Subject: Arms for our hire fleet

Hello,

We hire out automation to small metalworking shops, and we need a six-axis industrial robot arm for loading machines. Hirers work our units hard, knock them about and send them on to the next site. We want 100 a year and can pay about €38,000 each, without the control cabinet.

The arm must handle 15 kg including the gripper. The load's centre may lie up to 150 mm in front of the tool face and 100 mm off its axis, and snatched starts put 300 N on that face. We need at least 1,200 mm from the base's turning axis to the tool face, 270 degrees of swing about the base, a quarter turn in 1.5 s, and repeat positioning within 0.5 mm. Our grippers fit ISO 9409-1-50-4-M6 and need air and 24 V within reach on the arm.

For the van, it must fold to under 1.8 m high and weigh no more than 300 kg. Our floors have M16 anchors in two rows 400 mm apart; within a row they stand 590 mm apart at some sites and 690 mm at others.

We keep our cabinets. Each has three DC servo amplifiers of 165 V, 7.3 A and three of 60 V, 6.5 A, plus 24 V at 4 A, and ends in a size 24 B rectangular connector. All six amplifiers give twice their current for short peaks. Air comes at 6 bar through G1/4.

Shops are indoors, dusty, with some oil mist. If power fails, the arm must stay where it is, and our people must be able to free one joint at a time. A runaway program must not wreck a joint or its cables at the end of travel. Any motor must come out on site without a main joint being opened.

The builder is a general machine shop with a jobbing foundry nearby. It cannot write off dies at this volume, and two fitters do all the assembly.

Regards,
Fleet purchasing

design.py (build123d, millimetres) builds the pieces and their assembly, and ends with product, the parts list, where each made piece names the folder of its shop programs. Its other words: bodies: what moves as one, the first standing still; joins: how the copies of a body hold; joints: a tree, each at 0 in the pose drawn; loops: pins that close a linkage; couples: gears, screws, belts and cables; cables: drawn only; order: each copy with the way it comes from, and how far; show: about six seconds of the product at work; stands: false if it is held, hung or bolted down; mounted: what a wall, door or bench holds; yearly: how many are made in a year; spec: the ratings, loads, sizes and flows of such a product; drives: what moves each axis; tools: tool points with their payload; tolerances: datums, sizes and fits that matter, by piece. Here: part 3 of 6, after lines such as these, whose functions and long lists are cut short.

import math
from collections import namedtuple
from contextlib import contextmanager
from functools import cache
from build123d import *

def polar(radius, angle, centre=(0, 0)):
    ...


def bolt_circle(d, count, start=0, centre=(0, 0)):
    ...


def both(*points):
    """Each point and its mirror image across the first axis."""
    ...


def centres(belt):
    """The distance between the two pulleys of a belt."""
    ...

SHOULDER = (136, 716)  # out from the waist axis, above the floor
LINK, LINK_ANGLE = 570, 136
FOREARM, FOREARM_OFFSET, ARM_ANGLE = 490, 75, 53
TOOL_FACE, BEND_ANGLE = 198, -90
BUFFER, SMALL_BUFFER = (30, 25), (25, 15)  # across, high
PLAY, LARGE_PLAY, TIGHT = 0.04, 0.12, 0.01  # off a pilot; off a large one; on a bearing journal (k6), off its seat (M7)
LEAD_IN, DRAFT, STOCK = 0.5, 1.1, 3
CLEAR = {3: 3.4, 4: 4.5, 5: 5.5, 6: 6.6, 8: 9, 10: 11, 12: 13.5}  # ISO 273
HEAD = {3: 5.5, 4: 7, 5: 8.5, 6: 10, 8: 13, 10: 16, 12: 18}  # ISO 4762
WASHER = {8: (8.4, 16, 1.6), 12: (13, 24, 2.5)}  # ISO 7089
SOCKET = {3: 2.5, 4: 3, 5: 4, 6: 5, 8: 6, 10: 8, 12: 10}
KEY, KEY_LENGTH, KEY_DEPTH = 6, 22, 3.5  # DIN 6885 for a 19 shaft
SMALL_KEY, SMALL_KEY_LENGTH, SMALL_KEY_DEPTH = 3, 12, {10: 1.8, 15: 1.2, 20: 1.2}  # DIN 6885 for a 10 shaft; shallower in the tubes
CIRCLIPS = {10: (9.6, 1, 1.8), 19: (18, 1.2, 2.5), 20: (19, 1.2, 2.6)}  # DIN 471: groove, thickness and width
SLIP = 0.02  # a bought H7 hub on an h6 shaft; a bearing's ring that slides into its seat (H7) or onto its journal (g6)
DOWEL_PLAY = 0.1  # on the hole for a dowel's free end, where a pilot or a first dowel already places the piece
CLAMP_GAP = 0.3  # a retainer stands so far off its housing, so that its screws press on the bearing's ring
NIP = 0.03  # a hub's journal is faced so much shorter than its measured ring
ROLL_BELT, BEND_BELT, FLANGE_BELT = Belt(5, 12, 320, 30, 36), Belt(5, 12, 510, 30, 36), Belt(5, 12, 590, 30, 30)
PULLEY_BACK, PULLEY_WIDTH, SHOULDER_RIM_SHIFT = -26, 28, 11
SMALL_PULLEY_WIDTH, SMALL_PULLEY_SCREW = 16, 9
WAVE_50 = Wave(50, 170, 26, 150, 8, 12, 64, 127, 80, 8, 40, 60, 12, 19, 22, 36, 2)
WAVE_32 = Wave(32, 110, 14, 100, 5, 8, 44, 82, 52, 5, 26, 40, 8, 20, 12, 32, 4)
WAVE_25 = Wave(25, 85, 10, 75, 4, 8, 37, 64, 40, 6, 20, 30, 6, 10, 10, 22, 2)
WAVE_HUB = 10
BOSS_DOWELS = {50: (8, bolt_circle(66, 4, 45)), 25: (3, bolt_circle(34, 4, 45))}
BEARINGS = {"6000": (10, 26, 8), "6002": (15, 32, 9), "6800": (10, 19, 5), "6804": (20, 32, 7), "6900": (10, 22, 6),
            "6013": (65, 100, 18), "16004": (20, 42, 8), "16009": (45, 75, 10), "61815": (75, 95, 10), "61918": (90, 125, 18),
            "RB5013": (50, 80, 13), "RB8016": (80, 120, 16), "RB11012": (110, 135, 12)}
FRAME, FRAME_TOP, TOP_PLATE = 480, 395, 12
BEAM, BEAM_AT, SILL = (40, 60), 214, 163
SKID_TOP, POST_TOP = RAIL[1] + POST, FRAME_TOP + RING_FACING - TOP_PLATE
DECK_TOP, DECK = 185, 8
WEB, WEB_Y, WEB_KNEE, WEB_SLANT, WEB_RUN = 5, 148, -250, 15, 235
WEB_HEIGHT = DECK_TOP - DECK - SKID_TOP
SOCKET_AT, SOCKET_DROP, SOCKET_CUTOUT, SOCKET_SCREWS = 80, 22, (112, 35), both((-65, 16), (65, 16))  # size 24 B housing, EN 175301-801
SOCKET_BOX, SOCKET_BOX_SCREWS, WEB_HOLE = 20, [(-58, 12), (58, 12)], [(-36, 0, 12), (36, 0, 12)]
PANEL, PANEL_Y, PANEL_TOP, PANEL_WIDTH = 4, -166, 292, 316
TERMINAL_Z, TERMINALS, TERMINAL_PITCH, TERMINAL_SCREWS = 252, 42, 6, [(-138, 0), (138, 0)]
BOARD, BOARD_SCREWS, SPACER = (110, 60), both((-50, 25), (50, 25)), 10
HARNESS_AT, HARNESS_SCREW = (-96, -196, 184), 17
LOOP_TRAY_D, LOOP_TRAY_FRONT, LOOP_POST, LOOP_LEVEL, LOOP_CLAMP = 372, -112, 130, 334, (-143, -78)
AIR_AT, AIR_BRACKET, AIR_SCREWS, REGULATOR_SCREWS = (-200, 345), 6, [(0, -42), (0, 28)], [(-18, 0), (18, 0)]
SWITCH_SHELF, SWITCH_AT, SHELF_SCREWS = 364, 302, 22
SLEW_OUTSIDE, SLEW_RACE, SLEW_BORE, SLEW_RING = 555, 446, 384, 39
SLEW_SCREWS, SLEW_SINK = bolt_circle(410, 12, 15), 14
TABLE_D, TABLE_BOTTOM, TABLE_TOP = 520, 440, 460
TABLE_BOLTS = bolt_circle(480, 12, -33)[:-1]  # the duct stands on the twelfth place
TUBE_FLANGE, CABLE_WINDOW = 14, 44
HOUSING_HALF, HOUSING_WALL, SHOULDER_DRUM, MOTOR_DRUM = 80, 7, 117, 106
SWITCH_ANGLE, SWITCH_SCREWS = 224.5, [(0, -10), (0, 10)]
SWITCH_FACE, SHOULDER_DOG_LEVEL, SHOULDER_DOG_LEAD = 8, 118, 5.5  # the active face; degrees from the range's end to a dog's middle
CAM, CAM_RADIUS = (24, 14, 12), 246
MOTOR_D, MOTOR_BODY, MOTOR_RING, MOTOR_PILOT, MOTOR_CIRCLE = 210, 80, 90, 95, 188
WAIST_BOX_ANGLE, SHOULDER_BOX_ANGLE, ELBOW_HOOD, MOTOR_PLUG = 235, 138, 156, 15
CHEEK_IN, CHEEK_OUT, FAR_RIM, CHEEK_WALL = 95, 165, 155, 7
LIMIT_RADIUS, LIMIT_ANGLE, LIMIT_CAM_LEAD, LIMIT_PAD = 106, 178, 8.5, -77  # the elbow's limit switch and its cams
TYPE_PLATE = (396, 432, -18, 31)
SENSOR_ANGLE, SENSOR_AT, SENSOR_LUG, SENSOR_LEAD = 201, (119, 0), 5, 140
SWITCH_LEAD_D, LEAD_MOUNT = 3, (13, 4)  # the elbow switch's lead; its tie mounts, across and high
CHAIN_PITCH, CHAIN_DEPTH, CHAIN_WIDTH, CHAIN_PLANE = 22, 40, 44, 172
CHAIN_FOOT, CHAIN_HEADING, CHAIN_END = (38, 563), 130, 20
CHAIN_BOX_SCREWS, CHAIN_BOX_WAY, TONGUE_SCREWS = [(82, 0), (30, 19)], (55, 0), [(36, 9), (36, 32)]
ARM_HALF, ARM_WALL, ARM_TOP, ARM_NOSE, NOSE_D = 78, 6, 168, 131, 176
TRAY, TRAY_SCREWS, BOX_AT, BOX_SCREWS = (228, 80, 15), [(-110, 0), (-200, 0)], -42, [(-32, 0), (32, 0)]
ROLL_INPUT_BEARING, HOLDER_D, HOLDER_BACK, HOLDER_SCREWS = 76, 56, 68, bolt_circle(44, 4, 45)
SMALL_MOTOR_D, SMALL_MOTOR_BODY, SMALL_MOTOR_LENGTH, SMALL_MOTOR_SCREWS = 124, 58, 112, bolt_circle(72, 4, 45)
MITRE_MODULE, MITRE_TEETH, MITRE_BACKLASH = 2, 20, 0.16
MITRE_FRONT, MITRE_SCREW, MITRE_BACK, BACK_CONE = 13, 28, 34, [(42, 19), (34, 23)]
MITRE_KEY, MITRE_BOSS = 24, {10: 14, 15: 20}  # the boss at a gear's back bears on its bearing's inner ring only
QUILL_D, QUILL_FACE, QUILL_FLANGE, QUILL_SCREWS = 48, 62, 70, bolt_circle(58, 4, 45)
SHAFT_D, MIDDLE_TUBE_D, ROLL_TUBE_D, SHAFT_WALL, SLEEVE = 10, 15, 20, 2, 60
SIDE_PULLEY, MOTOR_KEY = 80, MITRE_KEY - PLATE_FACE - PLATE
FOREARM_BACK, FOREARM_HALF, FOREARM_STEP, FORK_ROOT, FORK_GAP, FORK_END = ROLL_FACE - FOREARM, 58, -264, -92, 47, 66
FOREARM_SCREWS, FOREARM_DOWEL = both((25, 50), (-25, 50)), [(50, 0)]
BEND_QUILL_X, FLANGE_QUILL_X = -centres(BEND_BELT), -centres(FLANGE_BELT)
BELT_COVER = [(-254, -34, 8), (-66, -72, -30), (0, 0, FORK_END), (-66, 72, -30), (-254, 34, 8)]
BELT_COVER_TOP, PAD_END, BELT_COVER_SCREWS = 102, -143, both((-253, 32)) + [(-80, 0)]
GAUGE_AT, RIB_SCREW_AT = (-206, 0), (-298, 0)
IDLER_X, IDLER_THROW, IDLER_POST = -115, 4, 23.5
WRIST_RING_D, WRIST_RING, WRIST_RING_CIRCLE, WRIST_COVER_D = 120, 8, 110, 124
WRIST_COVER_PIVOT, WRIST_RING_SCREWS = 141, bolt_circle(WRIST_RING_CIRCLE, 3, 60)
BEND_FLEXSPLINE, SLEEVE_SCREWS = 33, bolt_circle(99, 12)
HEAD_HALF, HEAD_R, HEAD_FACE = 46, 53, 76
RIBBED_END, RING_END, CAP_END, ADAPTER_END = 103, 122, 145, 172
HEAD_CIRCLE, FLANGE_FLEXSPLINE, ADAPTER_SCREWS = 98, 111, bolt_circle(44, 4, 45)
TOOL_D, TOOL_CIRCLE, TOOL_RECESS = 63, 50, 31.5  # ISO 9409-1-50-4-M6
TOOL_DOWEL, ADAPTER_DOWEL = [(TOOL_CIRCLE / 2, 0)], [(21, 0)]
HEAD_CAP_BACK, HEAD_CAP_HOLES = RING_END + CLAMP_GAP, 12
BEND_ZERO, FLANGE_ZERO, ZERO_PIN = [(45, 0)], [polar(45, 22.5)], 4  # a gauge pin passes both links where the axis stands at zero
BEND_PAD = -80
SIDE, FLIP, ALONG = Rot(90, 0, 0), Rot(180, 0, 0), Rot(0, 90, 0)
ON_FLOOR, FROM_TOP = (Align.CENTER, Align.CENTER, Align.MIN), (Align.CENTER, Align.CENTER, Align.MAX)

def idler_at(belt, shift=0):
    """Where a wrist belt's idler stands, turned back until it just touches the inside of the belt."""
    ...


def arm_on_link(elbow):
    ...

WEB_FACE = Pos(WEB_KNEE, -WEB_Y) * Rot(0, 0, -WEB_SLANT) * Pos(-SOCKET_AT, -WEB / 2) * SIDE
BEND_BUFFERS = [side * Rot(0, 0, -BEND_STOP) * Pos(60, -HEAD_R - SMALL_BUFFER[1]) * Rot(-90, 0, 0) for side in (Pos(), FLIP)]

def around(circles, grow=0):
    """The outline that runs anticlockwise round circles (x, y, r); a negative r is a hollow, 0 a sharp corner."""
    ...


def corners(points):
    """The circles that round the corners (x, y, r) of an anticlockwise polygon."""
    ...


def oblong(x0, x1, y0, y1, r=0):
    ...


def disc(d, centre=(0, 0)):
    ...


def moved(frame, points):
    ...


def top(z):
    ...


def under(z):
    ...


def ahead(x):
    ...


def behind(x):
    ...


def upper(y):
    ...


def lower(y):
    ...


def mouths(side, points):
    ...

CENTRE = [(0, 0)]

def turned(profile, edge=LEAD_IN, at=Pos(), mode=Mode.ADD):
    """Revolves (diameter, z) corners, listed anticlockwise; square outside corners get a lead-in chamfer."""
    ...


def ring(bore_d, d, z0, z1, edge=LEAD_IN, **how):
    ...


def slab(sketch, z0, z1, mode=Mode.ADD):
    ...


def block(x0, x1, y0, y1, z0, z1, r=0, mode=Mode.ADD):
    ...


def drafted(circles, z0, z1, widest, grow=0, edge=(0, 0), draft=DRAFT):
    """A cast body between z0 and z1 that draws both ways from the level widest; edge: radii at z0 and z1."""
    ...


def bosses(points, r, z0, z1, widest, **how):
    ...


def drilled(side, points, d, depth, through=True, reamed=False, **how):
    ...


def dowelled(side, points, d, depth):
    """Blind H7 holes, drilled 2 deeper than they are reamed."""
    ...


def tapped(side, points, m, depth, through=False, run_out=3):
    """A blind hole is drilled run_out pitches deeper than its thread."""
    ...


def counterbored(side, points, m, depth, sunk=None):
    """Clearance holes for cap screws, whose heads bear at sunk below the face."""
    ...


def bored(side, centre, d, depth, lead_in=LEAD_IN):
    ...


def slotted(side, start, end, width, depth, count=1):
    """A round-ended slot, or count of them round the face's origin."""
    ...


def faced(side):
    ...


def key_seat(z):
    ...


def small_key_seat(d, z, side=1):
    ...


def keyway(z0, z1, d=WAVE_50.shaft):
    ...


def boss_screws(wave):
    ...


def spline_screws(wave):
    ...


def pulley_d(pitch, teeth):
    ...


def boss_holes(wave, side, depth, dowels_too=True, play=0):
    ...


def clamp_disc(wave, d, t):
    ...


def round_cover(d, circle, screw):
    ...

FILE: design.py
def make_roll_cap():
    back, shoulder = ROLL_INPUT_BEARING - 2 + CLAMP_GAP, ROLL_INPUT_BEARING + BEARINGS["6804"][2]
    with BuildPart() as part:
        turned([(32 - TIGHT, back), (HOLDER_D, back), (HOLDER_D, 78), (115, 78), (115, 88), (WAVE_32.d, 88), (WAVE_32.d, 85), (29, 85), (29, shoulder),
                (32 - TIGHT, shoulder)])
        drilled(under(78), spline_screws(WAVE_32), CLEAR[5], 7)
        tapped(under(back), HOLDER_SCREWS, 4, 85 - back, through=True)
    return part.part


def make_seal_holder():
    face = ROLL_INPUT_BEARING - 2
    with BuildPart() as part:  # clamps the roll tube's fixed bearing in the roll cap
        turned([(28, HOLDER_BACK), (HOLDER_D, HOLDER_BACK), (HOLDER_D, face), (32 - PLAY, face), (32 - PLAY, ROLL_INPUT_BEARING), (28, ROLL_INPUT_BEARING)], 0.3)
        drilled(under(HOLDER_BACK), HOLDER_SCREWS, CLEAR[4], face - HOLDER_BACK)
    return part.part


# ================================================================ Forearm and wrist
def forearm_run(x0, x1, half_y, half_z, r):
    """A length of the forearm's section, which draws both ways along y."""
    lean = half_y * math.tan(math.radians(DRAFT))
    section = [(-half_y, lean - half_z, r), (0, -half_z, 0), (half_y, lean - half_z, r), (half_y, half_z - lean, r), (0, half_z, 0), (-half_y, half_z - lean, r)]
    extrude(Plane.YZ.offset(x0) * around(corners(section)), x1 - x0, dir=(1, 0, 0))


def forearm_plan(x0, x1, half_y, half_z, r, edge):
    """A length of the forearm that draws both ways along y."""
    return SIDE * drafted(oblong(x0, x1, -half_z, half_z, r), -half_y, half_y, 0, edge=(edge, edge))


@cache
def forearm_body():
    side, lean = QUILL_FACE + STOCK, math.tan(math.radians(DRAFT))
    with BuildPart() as body:
        forearm_run(FOREARM_STEP - 2, 0, FOREARM_HALF, side, 18)
        for way in (1, -1):
            split(bisect_by=Plane((FOREARM_STEP - 1, 0, 0), z_dir=(1, way * lean, 0)))
        with BuildPart():
            forearm_run(-FORK_END - 1, FORK_END + 1, FORK_END + 1, side - 0.5, 0)
            Cylinder(FORK_END, 2 * side, mode=Mode.INTERSECT)
        forearm_run(FOREARM_BACK, FOREARM_STEP + 5, FOREARM_HALF, 43, 16)
        add(forearm_plan(FOREARM_BACK, FOREARM_STEP + 10, 16, 60, 6, 3))
        with BuildPart():
            add(forearm_plan(FOREARM_BACK - 3.5, FOREARM_BACK + 11.5, 76, side, 2, 0))
            ring(0, 148, FOREARM_BACK - 5, FOREARM_BACK + 13, 0, at=ALONG, mode=Mode.INTERSECT)
        for y0, y1, widest in ((0, 70, 70), (-70, 0, -70)):
            add(SIDE * drafted(oblong(FORK_ROOT - 1.5, 100, -FORK_GAP - 1.5, FORK_GAP + 1.5, 10), y0, y1, widest), mode=Mode.SUBTRACT)
        with BuildPart():  # the seats of the bend's buffers
            add(forearm_plan(FORK_ROOT - 8, BEND_PAD, FOREARM_HALF - 2, 17, 3, 0))
            for face in BEND_BUFFERS:
                split(bisect_by=Plane(face), keep=Keep.BOTTOM)
    return body.part


@cache
def forearm_core():
    with BuildPart() as core:
        add(forearm_plan(FOREARM_STEP + 6, FORK_ROOT - 12, FOREARM_HALF - 6, 50, 12, 8))
        add(forearm_plan(FLANGE_QUILL_X - MITRE_BACK - SLEEVE + 13, FOREARM_STEP + 30, FOREARM_HALF - 7, 36, 12, 8))
        turned([(0, FOREARM_BACK - 50), (64, FOREARM_BACK - 50), (64, FOREARM_BACK + 11), (42, FOREARM_BACK + 11), (42, FOREARM_STEP), (0, FOREARM_STEP)], 0, at=ALONG)
        ring(0, 42, 0, QUILL_FACE + 40, 0, at=Pos(BEND_QUILL_X, 0))
        ring(0, 42, -QUILL_FACE - 40, 0, 0, at=Pos(FLANGE_QUILL_X, 0))
    return core.part

def make_forearm():
    near, far, rear = top(QUILL_FACE), under(-QUILL_FACE), behind(FOREARM_BACK)
    sleeve = FLANGE_QUILL_X - MITRE_BACK - SLEEVE
    with BuildPart() as part:
        add(forearm_body())
        add(forearm_core(), mode=Mode.SUBTRACT)
        for side in (near, far, rear):
            faced(side)
        bored(rear, (0, 0), QUILL_FLANGE, sleeve - FOREARM_BACK)
        bored(behind(sleeve), (0, 0), QUILL_D, 15)
        tapped(behind(sleeve), QUILL_SCREWS, 4, 14, through=True)
        drilled(rear, FOREARM_SCREWS, CLEAR[8], 11)
        dowelled(rear, FOREARM_DOWEL, 6, 6.5)
        for y, z in FOREARM_SCREWS:  # seats for the screw heads
            slotted(top(75) if z > 0 else under(-75), (FOREARM_BACK + 13, y - 6), (FOREARM_BACK + 13, y + 6), 8, 32)
        for side, x in ((near, BEND_QUILL_X), (far, FLANGE_QUILL_X), (far, 0)):
            bored(side, (x, 0), QUILL_D, 16)
            tapped(side, moved(Pos(x, 0), QUILL_SCREWS), 4, 15, through=True)
        bored(near, (0, 0), 90, 16)
        tapped(near, SLEEVE_SCREWS, 4, 15, through=True)
        for side, x in ((near, FLANGE_QUILL_X - MITRE_SCREW), (far, BEND_QUILL_X + MITRE_SCREW)):
            drilled(side, [(x, 0)], 8, 16)  # reaches a gear's set screw
            tapped(side, BELT_COVER_SCREWS, 4, 11)
        tapped(near, [idler_at(BEND_BELT, IDLER_THROW)], 4, 7.5)
        tapped(far, moved(FLIP, [idler_at(FLANGE_BELT, IDLER_THROW)]), 4, 7.5)
        tapped(top(60), [RIB_SCREW_AT], 6, 12)
        drilled(ahead(BEND_PAD), CENTRE, 22 - TIGHT, BEND_PAD - FORK_ROOT + 14, reamed=True)
        for face in BEND_BUFFERS:
            tapped((Plane(face), 1), CENTRE, 6, 10)
        drilled(far, BEND_ZERO, ZERO_PIN, QUILL_FACE - FORK_GAP, reamed=True)
    return part.part


@cache
def belt_cover_body():
    seat = QUILL_FACE - 2
    with BuildPart() as body:
        add(drafted(BELT_COVER, seat, BELT_COVER_TOP + 1.5, seat, edge=(0, 6)))
        add(bosses(CENTRE, 56, BELT_COVER_TOP, BELT_COVER_TOP + 5, BELT_COVER_TOP, draft=5))
        add(drafted(oblong(-261, PAD_END, -40.5, 40.5, 7), 90, BELT_COVER_TOP + 5, 90, edge=(0, 2)))
    return body.part


@cache
def belt_cover_core():
    seat = QUILL_FACE - 2
    with BuildPart() as core:
        add(drafted(BELT_COVER, seat - 1, BELT_COVER_TOP - 4, seat - 1, -5))
        add(bosses(BELT_COVER_SCREWS, 7.5, seat - 2, BELT_COVER_TOP, BELT_COVER_TOP), mode=Mode.SUBTRACT)
        add(bosses(WRIST_RING_SCREWS, 8, 88, BELT_COVER_TOP, BELT_COVER_TOP), mode=Mode.SUBTRACT)
        add(drafted(BELT_COVER, seat - 20, seat, seat, 12))
        add(bosses(CENTRE, 40, 90, BELT_COVER_TOP + 20, 90, draft=2))
    return core.part


def make_belt_cover():
    with BuildPart() as part:
        add(belt_cover_body())
        add(belt_cover_core(), mode=Mode.SUBTRACT)
        faced(under(QUILL_FACE))
        bored(top(BELT_COVER_TOP + 5), (0, 0), WRIST_RING_D + 8, 5, lead_in=0)
        bored(top(BELT_COVER_TOP), (0, 0), 86, 4)
        tapped(top(BELT_COVER_TOP), WRIST_RING_SCREWS, 4, 14, through=True)
        counterbored(top(BELT_COVER_TOP + 5), BELT_COVER_SCREWS, 4, BELT_COVER_TOP + 5 - QUILL_FACE, 9)
        tapped(top(BELT_COVER_TOP + 5), [GAUGE_AT], 4, 9, through=True)
    return part.part


def make_idler_post():
    journal, height = BEARINGS["6804"][0] + TIGHT, IDLER_POST + BEARINGS["6804"][2]
    with BuildPart() as part:  # an eccentric: turned about its screw, it tensions a wrist belt
        turned([(0, 0), (23, 0), (23, IDLER_POST), (journal, IDLER_POST), (journal, height), (0, height)])
        counterbored(top(height), [(0, IDLER_THROW)], 4, height, 6.5)
    return part.part


def make_wrist_ring():
    with BuildPart() as part:
        turned([(78, -3), (86 - LARGE_PLAY, -3), (86 - LARGE_PLAY, 0), (WRIST_RING_D, 0), (WRIST_RING_D, WRIST_RING), (100, WRIST_RING), (100, 5), (92, 5), (92, 3), (78, 3)])
        counterbored(top(WRIST_RING), WRIST_RING_SCREWS, 4, WRIST_RING)
        tapped(top(WRIST_RING), bolt_circle(WRIST_RING_CIRCLE, 3, WRIST_COVER_PIVOT), 4, WRIST_RING, through=True)
    return part.part


def make_wrist_cover():
    return round_cover(WRIST_COVER_D, WRIST_RING_CIRCLE, 4)


def make_cover_pad():
    with BuildPart() as part:
        slab(disc(72), 0, 1)
    return part.part


def make_wrist_hub_cap():
    with BuildPart() as part:
        turned([(4.5, 0), (76, 0), (76, 7), (34, 7), (34, 10), (24, 10), (24, 8), (14, 8), (14, 5), (4.5, 5)])
    return part.part


def make_quill():
    body, seat = QUILL_D - PLAY, BEARINGS["6000"][1] - TIGHT
    with BuildPart() as part:
        turned([(seat, MITRE_BACK), (45 + TIGHT, MITRE_BACK), (45 + TIGHT, HEAD_HALF), (body, HEAD_HALF), (body, QUILL_FACE), (QUILL_FLANGE - 1, QUILL_FACE),
                (QUILL_FLANGE - 1, QUILL_FACE + 8), (seat, QUILL_FACE + 8), (seat, QUILL_FACE), (22, QUILL_FACE), (22, MITRE_BACK + 8), (seat, MITRE_BACK + 8)])
        counterbored(top(QUILL_FACE + 8), QUILL_SCREWS, 4, 8)
    return part.part


SHAFT_END, PULLEY_KEY, BEND_GENERATOR_KEY = SIDE_PULLEY + SMALL_PULLEY_WIDTH, SIDE_PULLEY + SMALL_PULLEY_WIDTH / 2, 59


def make_quill_shaft():
    d = SHAFT_D + TIGHT
    with BuildPart() as part:
        turned([(0, 15), (SHAFT_D, 15), (SHAFT_D, MITRE_BACK), (d, MITRE_BACK + 0.5), (d, MITRE_BACK + 8), (13.5, MITRE_BACK + 8), (13.5, QUILL_FACE),
                (d, QUILL_FACE), (d, QUILL_FACE + 8), (SHAFT_D, QUILL_FACE + 9), (SHAFT_D, SHAFT_END), (0, SHAFT_END)])
        small_key_seat(SHAFT_D, MITRE_KEY)
        small_key_seat(SHAFT_D, PULLEY_KEY)
        tapped(top(SHAFT_END), CENTRE, 4, 9)
    return part.part


def make_bend_sleeve():
    journal = BEARINGS["61815"][0] - SLIP
    with BuildPart() as part:
        turned([(67, 36), (journal, 36), (journal, HEAD_HALF), (81, HEAD_HALF), (81, FORK_GAP), (90 - LARGE_PLAY, FORK_GAP), (90 - LARGE_PLAY, QUILL_FACE),
                (108, QUILL_FACE), (108, 66), (91, 66), (91, 72), (WAVE_25.d, 72), (WAVE_25.d, 60), (67, 60)])
        drilled(top(66), SLEEVE_SCREWS, CLEAR[4], 4)
        tapped(top(60), spline_screws(WAVE_25), 4, 7)
    return part.part


def make_bend_cap():
    with BuildPart() as part:
        turned([(19 - TIGHT, 70), (WAVE_25.d - PLAY, 70), (WAVE_25.d - PLAY, 79), (17, 79), (17, 75), (19 - TIGHT, 75)], 0.3)
        counterbored(top(79), spline_screws(WAVE_25), 4, 9)
    return part.part


def make_bend_shaft():
    d = SHAFT_D + TIGHT
    with BuildPart() as part:
        turned([(0, 28), (d, 28), (d, BEND_FLEXSPLINE), (12.5, BEND_FLEXSPLINE), (12.5, 48), (d, 48), (d, SIDE_PULLEY - 1), (SHAFT_D, SIDE_PULLEY),
                (SHAFT_D, SHAFT_END), (0, SHAFT_END)])
        small_key_seat(SHAFT_D, BEND_GENERATOR_KEY)
        small_key_seat(SHAFT_D, PULLEY_KEY)
        tapped(top(SHAFT_END), CENTRE, 4, 9)
    return part.part


def make_wrist_body():
    dowel_d, dowel_places = BOSS_DOWELS[WAVE_25.size]
    with BuildPart() as part:
        slab(around([(0, 0, HEAD_R), (HEAD_FACE - 3, 3 - HEAD_R, 3), (HEAD_FACE - 3, HEAD_R - 3, 3)]), -HEAD_HALF, HEAD_HALF)
        bored(top(HEAD_HALF), (0, 0), 95 - TIGHT, 10)
        bored(top(36), (0, 0), 90, 1, lead_in=0)
        bored(top(35), (0, 0), WAVE_25.boss, 2)
        bored(top(BEND_FLEXSPLINE), (0, 0), BEARINGS["6800"][1] + SLIP, 5)
        drilled(top(28), CENTRE, 17, 5)
        tapped(top(BEND_FLEXSPLINE), boss_screws(WAVE_25), WAVE_25.boss_screw, 10, through=True)
        dowelled(top(BEND_FLEXSPLINE), dowel_places, dowel_d + DOWEL_PLAY, 6)
        bored(under(-HEAD_HALF), (0, 0), 75 - TIGHT, 10)
        dowelled(under(-HEAD_HALF), BEND_ZERO, ZERO_PIN, 6)
        bored(under(-36), (0, 0), 68, 3, lead_in=0)
        bored(under(-33), (0, 0), 56, 56, lead_in=0)
        bored(ahead(HEAD_FACE), (0, 0), WAVE_25.d, 7)
        bored(ahead(HEAD_FACE - 7), (0, 0), QUILL_FLANGE, 7, lead_in=0)
        bored(ahead(QUILL_FACE), (0, 0), QUILL_D, 18)
        bored(ahead(QUILL_FACE - 18), (0, 0), 45.5, 32, lead_in=0)
        tapped(ahead(QUILL_FACE), QUILL_SCREWS, 4, 11)
        tapped(ahead(HEAD_FACE), bolt_circle(HEAD_CIRCLE, 4, 45), 5, 13)
    return part.part


def make_ribbed_housing():
    with BuildPart() as part:
        turned([(WAVE_25.d, HEAD_FACE), (116, HEAD_FACE), (116, RIBBED_END), (86 - LARGE_PLAY, RIBBED_END), (86 - LARGE_PLAY, RIBBED_END + 3), (68, RIBBED_END + 3),
                (68, 84), (WAVE_25.d, 84)])
        slotted(under(HEAD_FACE), polar(66, 7.5), polar(59, 7.5), 8, RIBBED_END - HEAD_FACE - 3, 24)
        tapped(under(84), spline_screws(WAVE_25), 4, 12)
        drilled(under(HEAD_FACE), bolt_circle(HEAD_CIRCLE, 4, 45), CLEAR[5], RIBBED_END - HEAD_FACE)
        tapped(top(RIBBED_END), bolt_circle(HEAD_CIRCLE, 4), 5, 11)
    return part.part


def make_bearing_ring():
    rim = 127 - CLAMP_GAP
    with BuildPart() as part:
        turned([(86, RIBBED_END), (124, RIBBED_END), (124, RING_END), (88 - PLAY, RING_END), (88 - PLAY, rim), (80, rim), (80, 114), (73, 114),
                (73, RIBBED_END + 4), (86, RIBBED_END + 4)])
        drilled(top(RING_END), bolt_circle(HEAD_CIRCLE, 8), CLEAR[5], RING_END - RIBBED_END)
    return part.part


def make_head_cap():
    with BuildPart() as part:
        turned([(88, HEAD_CAP_BACK), (114, HEAD_CAP_BACK), (114, CAP_END - 2), (110, CAP_END), (75, CAP_END), (75, 136), (72, 136), (72, 127), (88, 127)])
        counterbored(top(CAP_END), bolt_circle(HEAD_CIRCLE, 8), 5, CAP_END - HEAD_CAP_BACK, 10)
        dowelled(top(CAP_END), FLANGE_ZERO, ZERO_PIN, 6)
        for place in PolarLocations(57, HEAD_CAP_HOLES):
            drilled((Plane(place * Pos(0, 0, 130) * ALONG), 1), CENTRE, 5, 2.5, through=False)
    return part.part


def make_flange_hub():
    pilot, back = WAVE_25.bore - PLAY, 114 + NIP
    with BuildPart() as part:
        turned([(0, 106), (pilot, 106), (pilot, back), (50 + TIGHT, back), (50 + TIGHT, 127), (58, 127), (60, 129), (60, CAP_END + 1), (25 - PLAY, CAP_END + 1),
                (25 - PLAY, CAP_END + 5), (0, CAP_END + 5)])
        tapped(under(back), boss_screws(WAVE_25), WAVE_25.boss_screw, 9)
        tapped(top(CAP_END + 1), ADAPTER_SCREWS, 5, 10)
        dowelled(top(CAP_END + 1), ADAPTER_DOWEL, 6, 10)
    return part.part


def make_flange_clamp_disc():
    return clamp_disc(WAVE_25, 58, 3)


ADAPTER_SIDES, ADAPTER_PORT = (ahead(52), behind(-52), upper(52), lower(-52)), [(0, 160)]


def make_tool_adapter():
    with BuildPart() as part:
        turned([(25, CAP_END + 1), (104, CAP_END + 1), (104, ADAPTER_END - 2), (100, ADAPTER_END), (25, ADAPTER_END)])
        counterbored(top(ADAPTER_END), ADAPTER_SCREWS, 5, ADAPTER_END - CAP_END - 1, 18)
        tapped(top(ADAPTER_END), bolt_circle(TOOL_CIRCLE, 4)[1:], 5, 11)
        dowelled(under(CAP_END + 1), ADAPTER_DOWEL, 6, 6.5)
        dowelled(top(ADAPTER_END), TOOL_DOWEL, 6, 10)
        drilled(top(ADAPTER_END), FLANGE_ZERO, ZERO_PIN, ADAPTER_END - CAP_END - 1, reamed=True)
        for side in ADAPTER_SIDES:  # for hose clips and tool brackets
            tapped(side, ADAPTER_PORT, 8, 14)
    return part.part


def make_tool_flange():
    with BuildPart() as part:  # ISO 9409-1-50-4-M6
        turned([(18, ADAPTER_END - 4), (25 - PLAY, ADAPTER_END - 4), (25 - PLAY, ADAPTER_END), (66, ADAPTER_END), (66, TOOL_FACE - 7), (TOOL_D - 0.02, TOOL_FACE - 7),
                (TOOL_D - 0.02, TOOL_FACE), (TOOL_RECESS, TOOL_FACE), (TOOL_RECESS, TOOL_FACE - 6), (18, TOOL_FACE - 6)])
        tapped(top(TOOL_FACE), bolt_circle(TOOL_CIRCLE, 4, 45), 6, 10)
        dowelled(top(TOOL_FACE), TOOL_DOWEL, 6, 8)
        dowelled(under(ADAPTER_END), TOOL_DOWEL, 6, 6.5)
        counterbored(top(TOOL_FACE), bolt_circle(TOOL_CIRCLE, 4)[1:], 5, TOOL_FACE - ADAPTER_END, 19)
    return part.part


# ================================================================ Standard parts
def socket_screw(m, length, head, key, key_z, key_depth):
    with BuildPart() as part:
        turned([(0, -length), (m - min(1.2, 0.24 * m), -length), (m, min(0.6, 0.12 * m) - length), *head], 0)
        with BuildSketch(Plane.XY.offset(key_z)):
            RegularPolygon(key / 2, 6, major_radius=False)
        extrude(amount=-key_depth, mode=Mode.SUBTRACT)
    return part.part


def make_screw(m, length):
    return socket_screw(m, length, [(m, 0), (HEAD[m], 0), (HEAD[m], 0.9 * m), (HEAD[m] - 0.2 * m, m), (0, m)], SOCKET[m], m, 0.55 * m)


def make_button_screw(m, length):
    d, h = {4: 7.6, 5: 9.5, 6: 10.5}[m], 0.55 * m
    return socket_screw(m, length, [(m, 0), (d, 0), (d, 0.15 * h), (0.8 * d, 0.6 * h), (0.45 * d, h), (0, h)], SOCKET[m - 1], h, 0.6 * h)


def make_flat_screw(m, length):
    return socket_screw(m, length, [(m, -0.62 * m), (2.24 * m, 0), (0, 0)], SOCKET[m - 1], 0, 0.44 * m)


def make_set_screw(m, length):
    return socket_screw(m, length, [(m, 0), (0, 0)], m / 2, 0, 0.625 * m)


def make_nut(m):
    flats, height = {4: (7, 3.2), 5: (8, 4.7), 12: (18, 10.8)}[m]  # ISO 4032
    with BuildPart() as part:
        with BuildSketch():
            RegularPolygon(flats / 2, 6, major_radius=False)
            Circle(m / 2, mode=Mode.SUBTRACT)
        extrude(amount=height)
    return part.part


def make_bush(bore_d, d, length, edge=0):
    with BuildPart() as part:
        ring(bore_d, d, 0, length, edge)
    return part.part


def make_dowel(d, length):
    return make_bush(0, d, length, d / 10)


def make_key():
    with BuildPart() as part:
        with BuildSketch(Plane.YZ.offset(WAVE_50.shaft / 2 - KEY_DEPTH)):
            SlotOverall(KEY_LENGTH, KEY, rotation=90)
        extrude(amount=KEY)
    return part.part


def make_small_key():
    with BuildPart() as part:
        with BuildSketch(Plane.YZ):
            SlotOverall(SMALL_KEY_LENGTH, SMALL_KEY, rotation=90)
        extrude(amount=SMALL_KEY)
    return part.part


def make_circlip(d):
    root, t, width = CIRCLIPS[d]
    with BuildPart() as part:
        slab(disc(root + 2 * width), 0, t)
        for lug in both((root / 2 + 1.4, 2.4)):
            slab(disc(3.4, lug), 0, t)
            slab(disc(1.5, lug), 0, t, Mode.SUBTRACT)
        slab(disc(root), 0, t, Mode.SUBTRACT)
        block(0, d, -0.9, 0.9, 0, t, mode=Mode.SUBTRACT)
    return part.part


def make_washer(m):
    return make_bush(*WASHER[m])


def make_o_ring():
    with BuildPart() as part:
        Torus(67.5, 1)
    return part.part


def make_seal(shaft, d, width):
    with BuildPart() as part:
        turned([(shaft, 0.6), (shaft + 1.6, 0.6), (shaft + 2.4, width - 1.2), (d - 2.4, width - 1.2), (d - 2.4, 0), (d, 0), (d, width), (shaft + 1, width),
                (shaft, 1.6)], 0.3)
    return part.part


def raceway(size, gap):
    bore_d, d, width = BEARINGS[size]
    land = bore_d + 0.32 * (d - bore_d) + gap
    return land, [(land, width / 2 - 0.6), (land - 1, width / 2), (land, width / 2 + 0.6)]


def make_inner_ring(size):
    (bore_d, _, width), (land, groove) = BEARINGS[size], raceway(size, 0)
    with BuildPart() as part:
        turned([(bore_d, 0), (land, 0), *groove, (land, width), (bore_d, width)], 0.3)
    return part.part


def make_outer_ring(size):
    """With the balls or rollers and the shields."""
    (bore_d, d, width), (land, groove) = BEARINGS[size], raceway(size, 0.1)
    shield = bore_d + 0.72 * (d - bore_d)
    with BuildPart() as part:
        turned([(land, 0.3), (shield, 0.3), (shield + 0.1, 0), (d, 0), (d, width), (shield + 0.1, width), (shield, width - 0.3), (land, width - 0.3), *groove[::-1]], 0.3)
    return part.part


def make_grommet(bore_d, hole, wall):
    with BuildPart() as part:
        turned([(bore_d, -2), (hole + 5, -2), (hole + 5, 0), (hole, 0), (hole, wall), (hole + 5, wall), (hole + 5, wall + 2), (bore_d, wall + 2)])
    return part.part


def make_bushing(bore_d, hole, wall):
    with BuildPart() as part:
        turned([(bore_d, -wall), (hole + 0.4, -wall), (hole + 0.4, 0), (hole + 5, 0), (hole + 5, 2), (bore_d, 2)])
    return part.part


def make_web_plug():
    with BuildPart() as part:
        slab(around(WEB_HOLE, 0.2), -WEB, 0)
        slab(around(WEB_HOLE, 2.5), 0, 2)
    return part.part


def make_cable_sleeve():
    """Bell-mouthed at both ends; a tie round its nose grips the harness."""
    hole = CABLE_WINDOW
    with BuildPart() as part:
        turned([(40, -17), (hole + 0.4, -17), (hole + 0.4, 0), (hole + 5, 0), (hole + 5, 2), (38, 2), (38, 10), (42, 14), (39, 14), (33, 8), (33, -9)])
    return part.part


def make_loop_post():
    with BuildPart() as part:
        with BuildSketch():
            RegularPolygon(5, 6, major_radius=False)
        extrude(amount=LOOP_POST)
        ring(0, 5, -DECK, 0, 0)
        tapped(top(LOOP_POST), CENTRE, 5, 10)
    return part.part


def make_motor_plug():
    with BuildPart() as part:
        turned([(0, 0), (16, 0), (16, 3), (18, 3), (18, 10), (15, 10), (12, MOTOR_PLUG), (0, MOTOR_PLUG)])
    return part.part


def make_earth_lug():
    with BuildPart() as part:  # DIN 46234
        slab(around([(0, 0, 5.5), (-11, 0, 2)]), 0, 0.8)
        ring(0, 4.5, -16, -10, 0, at=Pos(0, 0, 2.4) * ALONG)
        drilled(top(0.8), CENTRE, 6.5, 0.8)
    return part.part


def harness_clamp(bundle):
    """Built about the harness, which runs along x."""
    foot = SILL + PANEL - HARNESS_AT[2]
    with BuildPart() as part:
        block(-7, 7, -8, HARNESS_SCREW + 4.5, foot, foot + 5.5, 2)
        extrude(Plane.YZ * around(bundle, 1.5), 4, both=True)
        extrude(Plane.YZ * around(bundle), 4, both=True, mode=Mode.SUBTRACT)
        drilled(top(foot + 5.5), [(0, HARNESS_SCREW)], CLEAR[4], 5.5)
    return part.part


def make_harness_clamp():
    return harness_clamp([(0, 0, 11), (0, 12.5, 3.8), (-11, 6, 2.4)])


def make_loop_clamp():
    return harness_clamp([(0, 0, 11), (-6, 11, 2.4), (-12.5, 0, 3.8)])


# ================================================================ Bought units
def make_circular_spline(wave):
    """Like its flexspline and wave generator, built downward from the flexspline's mounting face."""
    with BuildPart() as part:
        ring(wave.cup + 0.6, wave.d - 0.02, -wave.length, wave.width - wave.length)
        drilled(under(-wave.length), spline_screws(wave), CLEAR[wave.screw], wave.width)
    return part.part


def make_flexspline(wave):
    mouth, floor = 2 - wave.length, -wave.boss_t
    with BuildPart() as part:
        turned([(wave.cup - 2, mouth), (wave.cup, mouth), (wave.cup, floor + 1), (wave.boss - 0.02, floor + 1), (wave.boss - 0.02, 0), (wave.bore, 0),
                (wave.bore, floor), (wave.cup - 2, floor)], 0.3)
        boss_holes(wave, top(0), wave.boss_t)
    return part.part


def wave_screw(wave):
    return 2 - wave.length + wave.cam + WAVE_HUB / 2


def make_wave_generator(wave):
    back, cam, d = 2 - wave.length, wave.cup - 2.6, wave.shaft + SLIP * (wave != WAVE_50)
    end, front, collar = back - wave.collar, back + wave.cam, wave.shaft + 2.8
    with BuildPart() as part:
        turned([(d, end), (collar, end), (collar, back), (cam, back), (cam, front), (wave.hub, front), (wave.hub, front + WAVE_HUB), (d, front + WAVE_HUB)], 0.3)
        keyway(end, front + WAVE_HUB, wave.shaft)
        tapped(behind(-wave.hub / 2), [(0, wave_screw(wave))], 4, wave.hub / 2, through=True)
    return part.part


def make_belt(belt):
    """From the large pulley at the origin to the small one on -x; its teeth are left out."""
    wheels = [(-centres(belt), 0, pulley_d(belt.pitch, belt.small) / 2), (0, 0, pulley_d(belt.pitch, belt.large) / 2)]
    with BuildPart() as part:
        slab(around(wheels, belt.pitch / 5), 0, belt.width)
        slab(around(wheels, 0.03), 0, belt.width, Mode.SUBTRACT)
    return part.part


def make_slewing_inner_ring():
    """The ring is a bearing maker's size to order; its balls are left out."""
    middle = (FRAME_TOP + TABLE_BOTTOM) / 2
    with BuildPart() as part:
        turned([(SLEW_BORE, FRAME_TOP), (SLEW_RACE, FRAME_TOP), (SLEW_RACE, middle - 6), (SLEW_RACE - 12, middle), (SLEW_RACE, middle + 6),
                (SLEW_RACE, FRAME_TOP + SLEW_RING), (SLEW_BORE, FRAME_TOP + SLEW_RING)])
        counterbored(top(FRAME_TOP + SLEW_RING), SLEW_SCREWS, 10, SLEW_RING, SLEW_SINK)
    return part.part


def make_slewing_outer_ring():
    middle, race, bottom = (FRAME_TOP + TABLE_BOTTOM) / 2, SLEW_RACE + 0.2, TABLE_BOTTOM - SLEW_RING
    with BuildPart() as part:
        turned([(race, bottom), (SLEW_OUTSIDE, bottom), (SLEW_OUTSIDE, middle + 1), (SLEW_OUTSIDE - 6, middle + 1), (SLEW_OUTSIDE - 6, middle + 4),
                (SLEW_OUTSIDE, middle + 4), (SLEW_OUTSIDE, TABLE_BOTTOM), (race, TABLE_BOTTOM), (race, middle + 6), (race - 12, middle), (race, middle - 6)], 1)
        tapped(top(TABLE_BOTTOM), TABLE_BOLTS, 12, SLEW_RING, through=True)
    return part.part


def tension_slots(z0, z1, count=4, start=0):
    for x, y in bolt_circle(MOTOR_CIRCLE, count, start):
        slab(around([(x - 2, y, 4.5), (x + 2, y, 4.5)]), z0, z1, Mode.SUBTRACT)


def make_motor_stator():
    with BuildPart() as part:
        turned([(25.1, -3), (MOTOR_PILOT, -3), (MOTOR_PILOT, 0), (MOTOR_D, 0), (MOTOR_D, 8), (194, 8), (194, MOTOR_BODY - 8), (MOTOR_D, MOTOR_BODY - 8),
                (MOTOR_D, MOTOR_BODY), (25.1, MOTOR_BODY), (25.1, 42.1), (164, 42.1), (164, 37.9), (25.1, 37.9)], 0)
        with Locations((0, 0, MOTOR_BODY / 2)), PolarLocations(100, 44):
            Box(9, 5, MOTOR_BODY - 10)
        tension_slots(0, MOTOR_BODY, 8)
    return part.part


def make_motor_armature():
    end = PULLEY_BACK - PULLEY_WIDTH + 0.5
    with BuildPart() as part:
        turned([(0, end), (WAVE_50.shaft, end), (WAVE_50.shaft, -14), (25, -14), (25, 38), (158, 38), (158, 42), (25, 42), (25, 110), (10, 110), (10, 142), (0, 142)], 0.3)
        key_seat(PULLEY_BACK - PULLEY_WIDTH / 2)
        tapped(under(end), CENTRE, 6, 16)
    return part.part


def make_motor_brake():
    with BuildPart() as part:
        turned([(26, MOTOR_BODY), (100, MOTOR_BODY), (100, 88), (88, 88), (88, 92), (100, 92), (100, 112), (26, 112)])
    return part.part


def make_motor_encoder():
    with BuildPart() as part:  # with the tachometer
        turned([(11, 112), (80, 112), (80, 126), (58, 126), (58, 146), (11, 146)])
    return part.part


def terminal_box(angle, r0, r1, width, z0, z1):
    """A box with a lid on a motor's hood; its cables leave on its +y side."""
    turn = Rot(0, 0, angle)
    slab(turn * around(oblong(r0, r1 - 6, -width / 2, width / 2, 3)), z0, z1)
    slab(turn * around(oblong(r1 - 8, r1, -width / 2 - 1.5, width / 2 + 1.5, 3)), z0 - 1.5, z1 + 1.5)
    for z, y in both((z0 + 4, width / 2 - 5), (z1 - 4, width / 2 - 5)):  # the lid's screws
        ring(0, 5.5, r1 - 1, r1 + 1.5, at=turn * Pos(0, y, z) * ALONG)


def screw_heads(points, z, height):
    with BuildSketch(Plane.XY.offset(z)) as heads:
        with Locations(*points):
            Circle(3)
            RegularPolygon(1.25, 6, major_radius=False, mode=Mode.SUBTRACT)
    extrude(heads.sketch, height)


def drum_hood(ring_d, height, start):
    turned([(160, MOTOR_BODY), (ring_d, MOTOR_BODY), (ring_d, MOTOR_RING), (168, MOTOR_RING), (168, height - 28), (171, height - 28), (171, height - 22),
            (154, height), (0, height), (0, height - 4), (148, height - 4), (160, height - 24)], 1)
    tension_slots(MOTOR_BODY, MOTOR_RING, start=start)


def make_waist_motor_hood():
    with BuildPart() as part:
        drum_hood(228, 196, 0)
        terminal_box(WAIST_BOX_ANGLE, 83, 128, 66, 122, 172)
    return part.part


def make_elbow_motor_hood():
    with BuildPart() as part:
        drum_hood(MOTOR_D, ELBOW_HOOD, 45)
    return part.part


def make_shoulder_motor_hood():
    with BuildPart() as part:
        slab(around([(0, 0, 110), (78, -30, 40)]), MOTOR_BODY, MOTOR_RING)
        turned([(0, MOTOR_RING), (166, MOTOR_RING), (162, 130), (146, 132), (144, 152), (124, 154), (122, 158), (0, 158)])
        with BuildSketch(Plane.XZ):
            with BuildLine():
                Polyline((22, 170), (0, 170), (0, 158), (59, 158))
                ThreePointArc((59, 158), (42, 165.5), (22, 170))
            make_face()
        revolve()
        with Locations((0, 0, MOTOR_RING)), PolarLocations(79, 16, 11.25):
            Box(19, 4, 42, align=ON_FLOOR)
        with Locations((0, 0, MOTOR_RING)), PolarLocations(69, 16, 11.25):
            Box(12, 4, 64.5, align=ON_FLOOR)
        screw_heads(bolt_circle(202, 12, 15), MOTOR_RING, 2.5)
        terminal_box(SHOULDER_BOX_ANGLE, 66, 112, 52, 100, 148)
        ring(0, 128, MOTOR_BODY, 149, 0, mode=Mode.SUBTRACT)
        tension_slots(MOTOR_BODY, MOTOR_RING)
    return part.part


def make_wrist_stator():
    with BuildPart() as part:
        turned([(12.1, -12), (QUILL_D - PLAY, -12), (QUILL_D - PLAY, 0), (SMALL_MOTOR_D, 0), (SMALL_MOTOR_D, 50), (132, 50), (132, SMALL_MOTOR_BODY),
                (12.1, SMALL_MOTOR_BODY), (12.1, 30.1), (104, 30.1), (104, 26.9), (12.1, 26.9)])
        tapped(under(0), SMALL_MOTOR_SCREWS, 5, 11)
    return part.part


def make_wrist_armature():
    with BuildPart() as part:
        turned([(0, -42), (SHAFT_D, -42), (SHAFT_D, -24), (12, -24), (12, 27), (100, 27), (100, 30), (12, 30), (12, 80), (6, 80), (6, 104), (0, 104)], 0.3)
        small_key_seat(SHAFT_D, MOTOR_KEY)
    return part.part


def make_wrist_brake():
    with BuildPart() as part:
        turned([(13, SMALL_MOTOR_BODY), (62, SMALL_MOTOR_BODY), (62, 64), (54, 64), (54, 67), (62, 67), (62, 82), (13, 82)])
    return part.part


def make_wrist_encoder():
    with BuildPart() as part:  # with the tachometer
        turned([(7, 82), (56, 82), (56, 93), (44, 93), (44, 107), (7, 107)])
    return part.part


def make_wrist_motor_hood():
    end, lid_screws = SMALL_MOTOR_LENGTH, bolt_circle(102, 3, 52)
    with BuildPart() as part:
        turned([(117, SMALL_MOTOR_BODY), (121, SMALL_MOTOR_BODY), (121, end - 5), (SMALL_MOTOR_D, end - 5), (SMALL_MOTOR_D, end), (0, end), (0, end - 3), (117, end - 3)], 1)
        terminal_box(0, 59, 86, 50, 74, end - 6)
        drilled(top(end), lid_screws, 8, 1.5)
        screw_heads(lid_screws, end - 1.5, 1.5)
        drilled(top(end), bolt_circle(66, 4, 55), 7, 0.8)
    return part.part


def chain_sleeve(x0, x1, eye, pin):
    """A steel sleeve of the cable chain, with eyes round the origin or pins at x = pin."""
    half, wall = CHAIN_DEPTH / 2, 1.5
    slab(around([(x0 + 3.2 * eye, -half, 0), (x1 - 3.2 * (pin is not None), -half, 0), (x1 - 1.2 * (pin is not None), half, 0), (x0 + 1.2 * eye, half, 0)]), 0, CHAIN_WIDTH)
    block(x0 - 1, x1 + 1, wall - half, half - wall, wall, CHAIN_WIDTH - wall, mode=Mode.SUBTRACT)
    for outer, inner in (((wall, 3), (3.1, 4.6)), ((CHAIN_WIDTH - 3, CHAIN_WIDTH - wall), (CHAIN_WIDTH - 4.6, CHAIN_WIDTH - 3.1))):
        across = min(outer + inner), max(outer + inner)
        if eye:
            slab(around([(0, 0, 7.5), (5, 0, 7.5)]), *outer)
            slab(disc(8.1), *outer, Mode.SUBTRACT)
        if pin is not None:
            slab(around([(pin - 8, 0, 6), (pin, 0, 7)]), *inner)
            slab(disc(8, (pin, 0)), *across)
            block(pin - 13, pin - 8, -3, 3, *across)


def chain_tongue(way, y0, y1):
    xs = sorted((way * 8, way * 42))
    block(*xs, y0, y1, 0, CHAIN_WIDTH)
    drilled(upper(y1), [(way * x, z) for x, z in TONGUE_SCREWS], CLEAR[4], y1 - y0)


def make_chain_link():
    with BuildPart() as part:
        chain_sleeve(0, CHAIN_PITCH, True, CHAIN_PITCH)
    return part.part


def make_chain_foot():
    with BuildPart() as part:
        chain_sleeve(-CHAIN_END, 0, False, 0)
        chain_tongue(-1, CHAIN_DEPTH / 2, CHAIN_DEPTH / 2 + 2)
    return part.part


def make_chain_head():
    with BuildPart() as part:
        chain_sleeve(0, CHAIN_END, True, None)
        block(8, CHAIN_END - 2, -24, -CHAIN_DEPTH / 2, 0, CHAIN_WIDTH)
        chain_tongue(1, -26, -24)
    return part.part


def make_terminal_strip():
    half = TERMINALS * TERMINAL_PITCH / 2
    with BuildPart() as part:
        block(-148, 148, -17.5, 17.5, 0, 7.5)  # top-hat rail, EN 60715
        block(-149, 149, -12.5, 12.5, 1, 8, mode=Mode.SUBTRACT)
        block(-half, half, -28, 28, 7, 30)
        with Locations((0, 0, 7)), GridLocations(TERMINAL_PITCH, 0, TERMINALS, 1):
            Box(TERMINAL_PITCH - 1, 60, 26, align=ON_FLOOR)
            Box(TERMINAL_PITCH - 1, 30, 40, align=ON_FLOOR)
        drilled(top(1), TERMINAL_SCREWS, CLEAR[4], 1)
    return part.part

def make_base_socket():
    with BuildPart() as part:
        block(-70, 70, -21.5, 21.5, 0, 4, 3)
        block(-58, 58, -20, 20, 4, 29, 4)
        block(-60, 60, -21.5, 21.5, 29, 45, 5)
        block(-54, 54, -17, 17, 0, 26, mode=Mode.SUBTRACT)
        for x in (-63, 58):  # the locking lever's pins
            ring(0, 10, x, x + 5, at=Pos(0, 0, 20) * ALONG)
        for x in (-61, 59.5):  # its arms and its grip
            extrude(Plane.YZ.offset(x) * around([(0, 20, 7), (27, 34, 5)]), 1.5, dir=(1, 0, 0))
        ring(0, 9, -60, 60, 0, at=Pos(0, 27, 34) * ALONG)
        block(-8, 8, -28, -20, 41, 45, 3)  # the lid's tab
        drilled(top(4), SOCKET_SCREWS, CLEAR[4], 4)
    return part.part


def make_waist_switch():
    with BuildPart() as part:
        Box(40, 72, 104, align=ON_FLOOR)
        fillet(part.edges().filter_by(lambda e: e.center().Z > 1), 17)
        ring(0, SWITCH_FACE, -23, -18, 0.3, at=Pos(0, 0, (TABLE_BOTTOM + TABLE_TOP) / 2 - SWITCH_SHELF) * ALONG)
        tapped(under(0), both((0, SHELF_SCREWS)), 5, 11)
    return part.part


def make_shoulder_switch():
    with BuildPart() as part:
        block(-8, 11, -16, 16, 0, 60, 3)
        ring(0, SWITCH_FACE, -11, -7, 0.3, at=Pos(0, 0, SHOULDER_DOG_LEVEL - HOUSING_HALF) * ALONG)
        drilled(top(60), SWITCH_SCREWS, CLEAR[4], 60)
    return part.part


def make_elbow_limit_switch():
    """Built from the far cheek's floor, with its lock nut; its face is set 1 off the cams."""
    face = CHEEK_IN + CHEEK_WALL + LIMIT_PAD - CAM[2] - 1
    with BuildPart() as part:
        ring(0, 5, -face, 12, 0.3)
        with BuildSketch():
            RegularPolygon(4, 6, major_radius=False)
        extrude(amount=3)
    return part.part


def make_elbow_switch():
    with BuildPart() as part:
        turned([(0, -77.5), (6.5, -77.5), (6.5, -3), (8, -3), (8, SENSOR_LUG), (12, SENSOR_LUG), (12, SENSOR_LUG + 3), (0, SENSOR_LUG + 3)], 0.3)
    return part.part


AIR_PORT, AIR_RUN, AIR_TEE, PIPE_THREAD = (-10, 30), 48, 94, 13.16  # G1/4
BOWL_AT, BOWL_THREAD = (0, 34), 36


def make_regulator():
    with BuildPart() as part:
        block(-28, 28, -32, 32, AIR_BRACKET, 61, 6)
        drilled(top(61), REGULATOR_SCREWS, CLEAR[5], 61 - AIR_BRACKET)
        drilled(ahead(28), [AIR_PORT], PIPE_THREAD, 7)
        drilled(lower(-32), [BOWL_AT], BOWL_THREAD, 10)
    return part.part


def make_filter_bowl():
    with BuildPart() as part:
        turned([(0, 23), (BOWL_THREAD, 23), (BOWL_THREAD, 32), (46, 32), (46, 112), (34, 126), (10, 126), (10, 136), (0, 136)], at=Pos(0, *BOWL_AT) * SIDE)
    return part.part


def make_air_pipe():
    y, z = AIR_PORT
    with BuildPart() as part:
        turned([(0, 22), (PIPE_THREAD, 22), (PIPE_THREAD, 28), (22, 28), (22, AIR_RUN), (0, AIR_RUN)], at=Pos(0, y, z) * ALONG)
        turned([(0, z - 14), (14, z - 14), (24, z - 8), (24, 58), (29, 58), (29, 66), (25, 66), (25, 116), (29, 116), (29, 124), (18, 124), (18, 150),
                (0, 150)], 1, at=Pos(AIR_RUN, y))
        ring(0, 22, -y - 22, -y, at=Pos(AIR_RUN, 0, AIR_TEE) * SIDE)
        with BuildSketch(Plane.XY.offset(136)):
            with Locations((AIR_RUN, y)):
                RegularPolygon(14, 6)
        extrude(amount=20)
        drilled(upper(y + 22), [(AIR_RUN, AIR_TEE)], PIPE_THREAD, 9)
        drilled(top(156), [(AIR_RUN, y)], PIPE_THREAD, 12)  # takes the site's air
    return part.part


def make_pressure_cell():
    with BuildPart() as part:
        turned([(0, -7), (PIPE_THREAD, -7), (PIPE_THREAD, 0), (28, 0), (28, 40), (32, 40), (32, 66), (42, 76), (42, 92), (0, 92)], 1)
    return part.part


def make_pressure_switch():
    with BuildPart() as part:
        turned([(0, 92), (48, 92), (58, 102), (58, 156), (52, 162), (0, 162)])
        block(-15, 15, -15, 15, 162, 196, 4)
    return part.part


def buffer(size, m, stud):
    d, height = size
    with BuildPart() as part:
        turned([(0, -stud), (m, -stud), (m, 0), (d, 0), (d, 0.8 * height), (0.8 * d, height), (0, height)])
    return part.part


def make_buffer():
    return buffer(BUFFER, 8, 9.5)


def make_small_buffer():
    return buffer(SMALL_BUFFER, 6, 8)


def make_type_plate():
    with BuildPart() as part:
        block(*TYPE_PLATE, 0, 0.8, 2)
    return part.part


def make_tie_mount():
    with BuildPart() as part:
        block(-14, 14, -14, 14, 0, 2, 2)
        block(-6, 6, -6, 6, 2, 5, 1)
        block(-7, 7, -2.5, 2.5, 2, 3.6, mode=Mode.SUBTRACT)
    return part.part


def make_lead_mount():
    half, height = LEAD_MOUNT[0] / 2, LEAD_MOUNT[1]
    with BuildPart() as part:  # its cable tie is left out
        block(-half, half, -half, half, 0, 1.5, 1)
        block(-3, 3, -3, 3, 1.5, height, 0.5)
        block(-4, 4, -1.5, 1.5, 1.5, 2.8, mode=Mode.SUBTRACT)
    return part.part


def make_junction_box():
    with BuildPart() as part:
        block(-40, 40, -30, 30, 0, 34, 6)
        drilled(top(34), BOX_SCREWS, CLEAR[4], 34)
    return part.part


def make_lamp():
    with BuildPart() as part:
        with Locations((0, 0, 34)):
            Cylinder(20, 34, align=ON_FLOOR)
        fillet(part.edges().sort_by(Axis.Z)[-1], 12)
    return part.part


def make_coupler():
    with BuildPart() as part:
        block(-8, 8, -18, 7, 0, 30, 3)
        turned([(0, -46), (11, -46), (14, -34), (18, -34), (18, -12), (22, -12), (22, 6), (18, 6), (18, 34), (14, 34), (11, 46), (0, 46)], at=Pos(0, -17, 33) * ALONG)
        drilled(top(30), CENTRE, CLEAR[5], 30)
    return part.part


# ================================================================ Placing: each copy's place, body, joins and step of assembly
places, bodies, joins, joints, couples, drives = {}, {"frame": []}, [], [], [], []
benches = [[]]  # the steps of the robot, and of the groups that are being built aside
OUT, IN, FORE, AFT = (0, 0, 1), (0, 0, -1), (1, 0, 0), (-1, 0, 0)

HALF_TOOTH = Rot(0, 0, 180 / MITRE_TEETH)
LINK_FRAME = SIDE * Pos(*SHOULDER) * Rot(0, 0, LINK_ANGLE)
ARM_FRAME = LINK_FRAME * arm_on_link(0)
ROLL_FRAME = ARM_FRAME * Pos(0, FOREARM_OFFSET) * ALONG
WRIST_FRAME = ARM_FRAME * Pos(FOREARM, FOREARM_OFFSET)
HEAD_FRAME = WRIST_FRAME * Rot(0, 0, BEND_ANGLE)
TOOL_FRAME = HEAD_FRAME * ALONG
HOOD_FRAME = ARM_FRAME * Pos(0, ARM_TOP) * Rot(-90, 0, 0)
AIR_FRAME = Plane((-FRAME / 2, *AIR_AT), x_dir=(0, -1, 0), z_dir=AFT).location
SOCKET_BOX_FRAME = Pos(0, 0, SKID_TOP + WEB_HEIGHT / 2) * WEB_FACE
SOCKET_FRAME = SOCKET_BOX_FRAME * Pos(0, -SOCKET_DROP, SOCKET_BOX)
TERMINAL_FRAME = Pos(0, PANEL_Y - PANEL / 2, TERMINAL_Z) * SIDE
MOTOR_SOCKETS = {"waist": [Rot(0, 0, WAIST_BOX_ANGLE) * Pos(105, 33 * side, 147) * Rot(-90 * side, 0, 0) for side in (1, -1)],
                 "shoulder": [Rot(0, 0, SHOULDER_BOX_ANGLE) * Pos(95, 26, 138) * Rot(-90, 0, 0)], "elbow": [Pos(0, 0, ELBOW_HOOD)]}
SIDE_SOCKET, END_SOCKET = Pos(69, 25, 90) * Rot(-90, 0, 0), Pos(70, 0, 74) * FLIP  # on a wrist motor's terminal box
BOARD_FRAME = Pos(0, PANEL_Y + PANEL / 2 + SPACER, TERMINAL_Z) * Rot(-90, 0, 0)


def point(frame, *p):
    return [round(v, 4) for v in (frame * Pos(*p)).position]


def heading(frame, way):
    return [round(v, 7) for v in (frame * Pos(*way)).position - frame.position]


def copy(piece, at, body):
    places.setdefault(piece, []).append(at)
    name = f"{piece}-{len(places[piece])}"
    bodies.setdefault(body, []).append(name)
    return name


def step(names, frame, way=OUT, travel=60):
    """way: where it comes from in frame, a list of moves from its place outward, or how it is made in place."""
    if isinstance(way, str):
        how = {"in_place": way}
    elif isinstance(way, list):
        how = {"path": [heading(frame, move) for move in way]}
    else:
        how = {"from": heading(frame, way), "travel": travel}
    benches[-1].append({"put": names, **(how if benches[-1] else {})})


def put(piece, at, body, way=OUT, travel=60, **joined):
    name = copy(piece, at, body)
    step([name], at, way, travel)
    joins.extend([name, other, kind] for kind, others in joined.items() for other in ([others] if isinstance(others, str) else others))
    return name


@contextmanager
def bench(name, frame, way=OUT, travel=120):
    benches.append([])
    yield
    steps = benches.pop()
    step([f"@{name}"], frame, way, travel)
    benches[-1].insert(-1, {"group": name, "steps": steps})


def screws(m, length, frame, side, points, body, kind="Screw", travel=None):
    spots = [frame * mouth for mouth in mouths(side, points)]
    step([copy(f"{kind} M{m}x{length}", at, body) for at in spots], spots[0], OUT, travel or length + 2)


def shaft_screw(m, length, frame, side, body, shaft, kind="Screw"):
    """The screw in the end of a turning shaft, set in threadlocker."""
    put(f"{kind} M{m}x{length}", frame * mouths(side, CENTRE)[0], body, travel=length + 2, glue=shaft)


def washers(m, frame, side, points, body, travel=20):
    spots = [frame * mouth for mouth in mouths(side, points)]
    step([copy(f"Washer M{m}", at, body) for at in spots], spots[0], OUT, travel)


def small_key(frame, shaft_d, z, body, way=FORE):
    put("Small key", frame * Pos(shaft_d / 2 - SMALL_KEY_DEPTH[shaft_d], 0, z), body, way, 10)


def circlip(frame, d, groove, body, shaft, travel=60):
    z, way = groove
    put(f"Circlip {d}", frame * Pos(0, 0, z) * (FLIP if way < 0 else Pos()), body, travel=travel, snap=shaft)


def set_screw(frame, shaft_d, z, body, length=6):
    # It keeps a keyed hub from rocking; set in threadlocker, which is not listed as a join
    screws(4, length, frame, behind(-shaft_d / 2 - length), [(0, z)], body, "Set screw", 3 * length - 8)


def dowels(d, length, frame, side, points, body, host, proud=None):
    for mouth in mouths(side, points):
        put(f"Dowel {d}x{length}", frame * mouth * Pos(0, 0, (proud or d - 0.5) - length), body, travel=length, press=host)


def bearing(size, at, inner_body, outer_body, way=OUT, shaft=None, seat=None, travel=60):
    # On stock shafting, and in the clamped seats of the crossed rollers, "press" is a line-to-line fit with retaining compound
    inner, outer = copy(f"Inner ring {size}", at, inner_body), copy(f"Outer ring {size}", at, outer_body)
    step([inner, outer], at, way, travel)
    joins.extend([a, b, "press"] for a, b in ((inner, shaft), (outer, seat)) if b)
    return inner, outer


def hinge(name, on, moves, frame, **more):
    joints.append({"name": name, "type": "hinge", "on": on, "moves": moves, "at": point(frame), "axis": heading(frame, OUT), **more})


def follower(name, on, frame, drive, between, **how):
    hinge(name, on, name, frame)
    couples.append({"follows": name, "drive": drive, "between": between, **how})
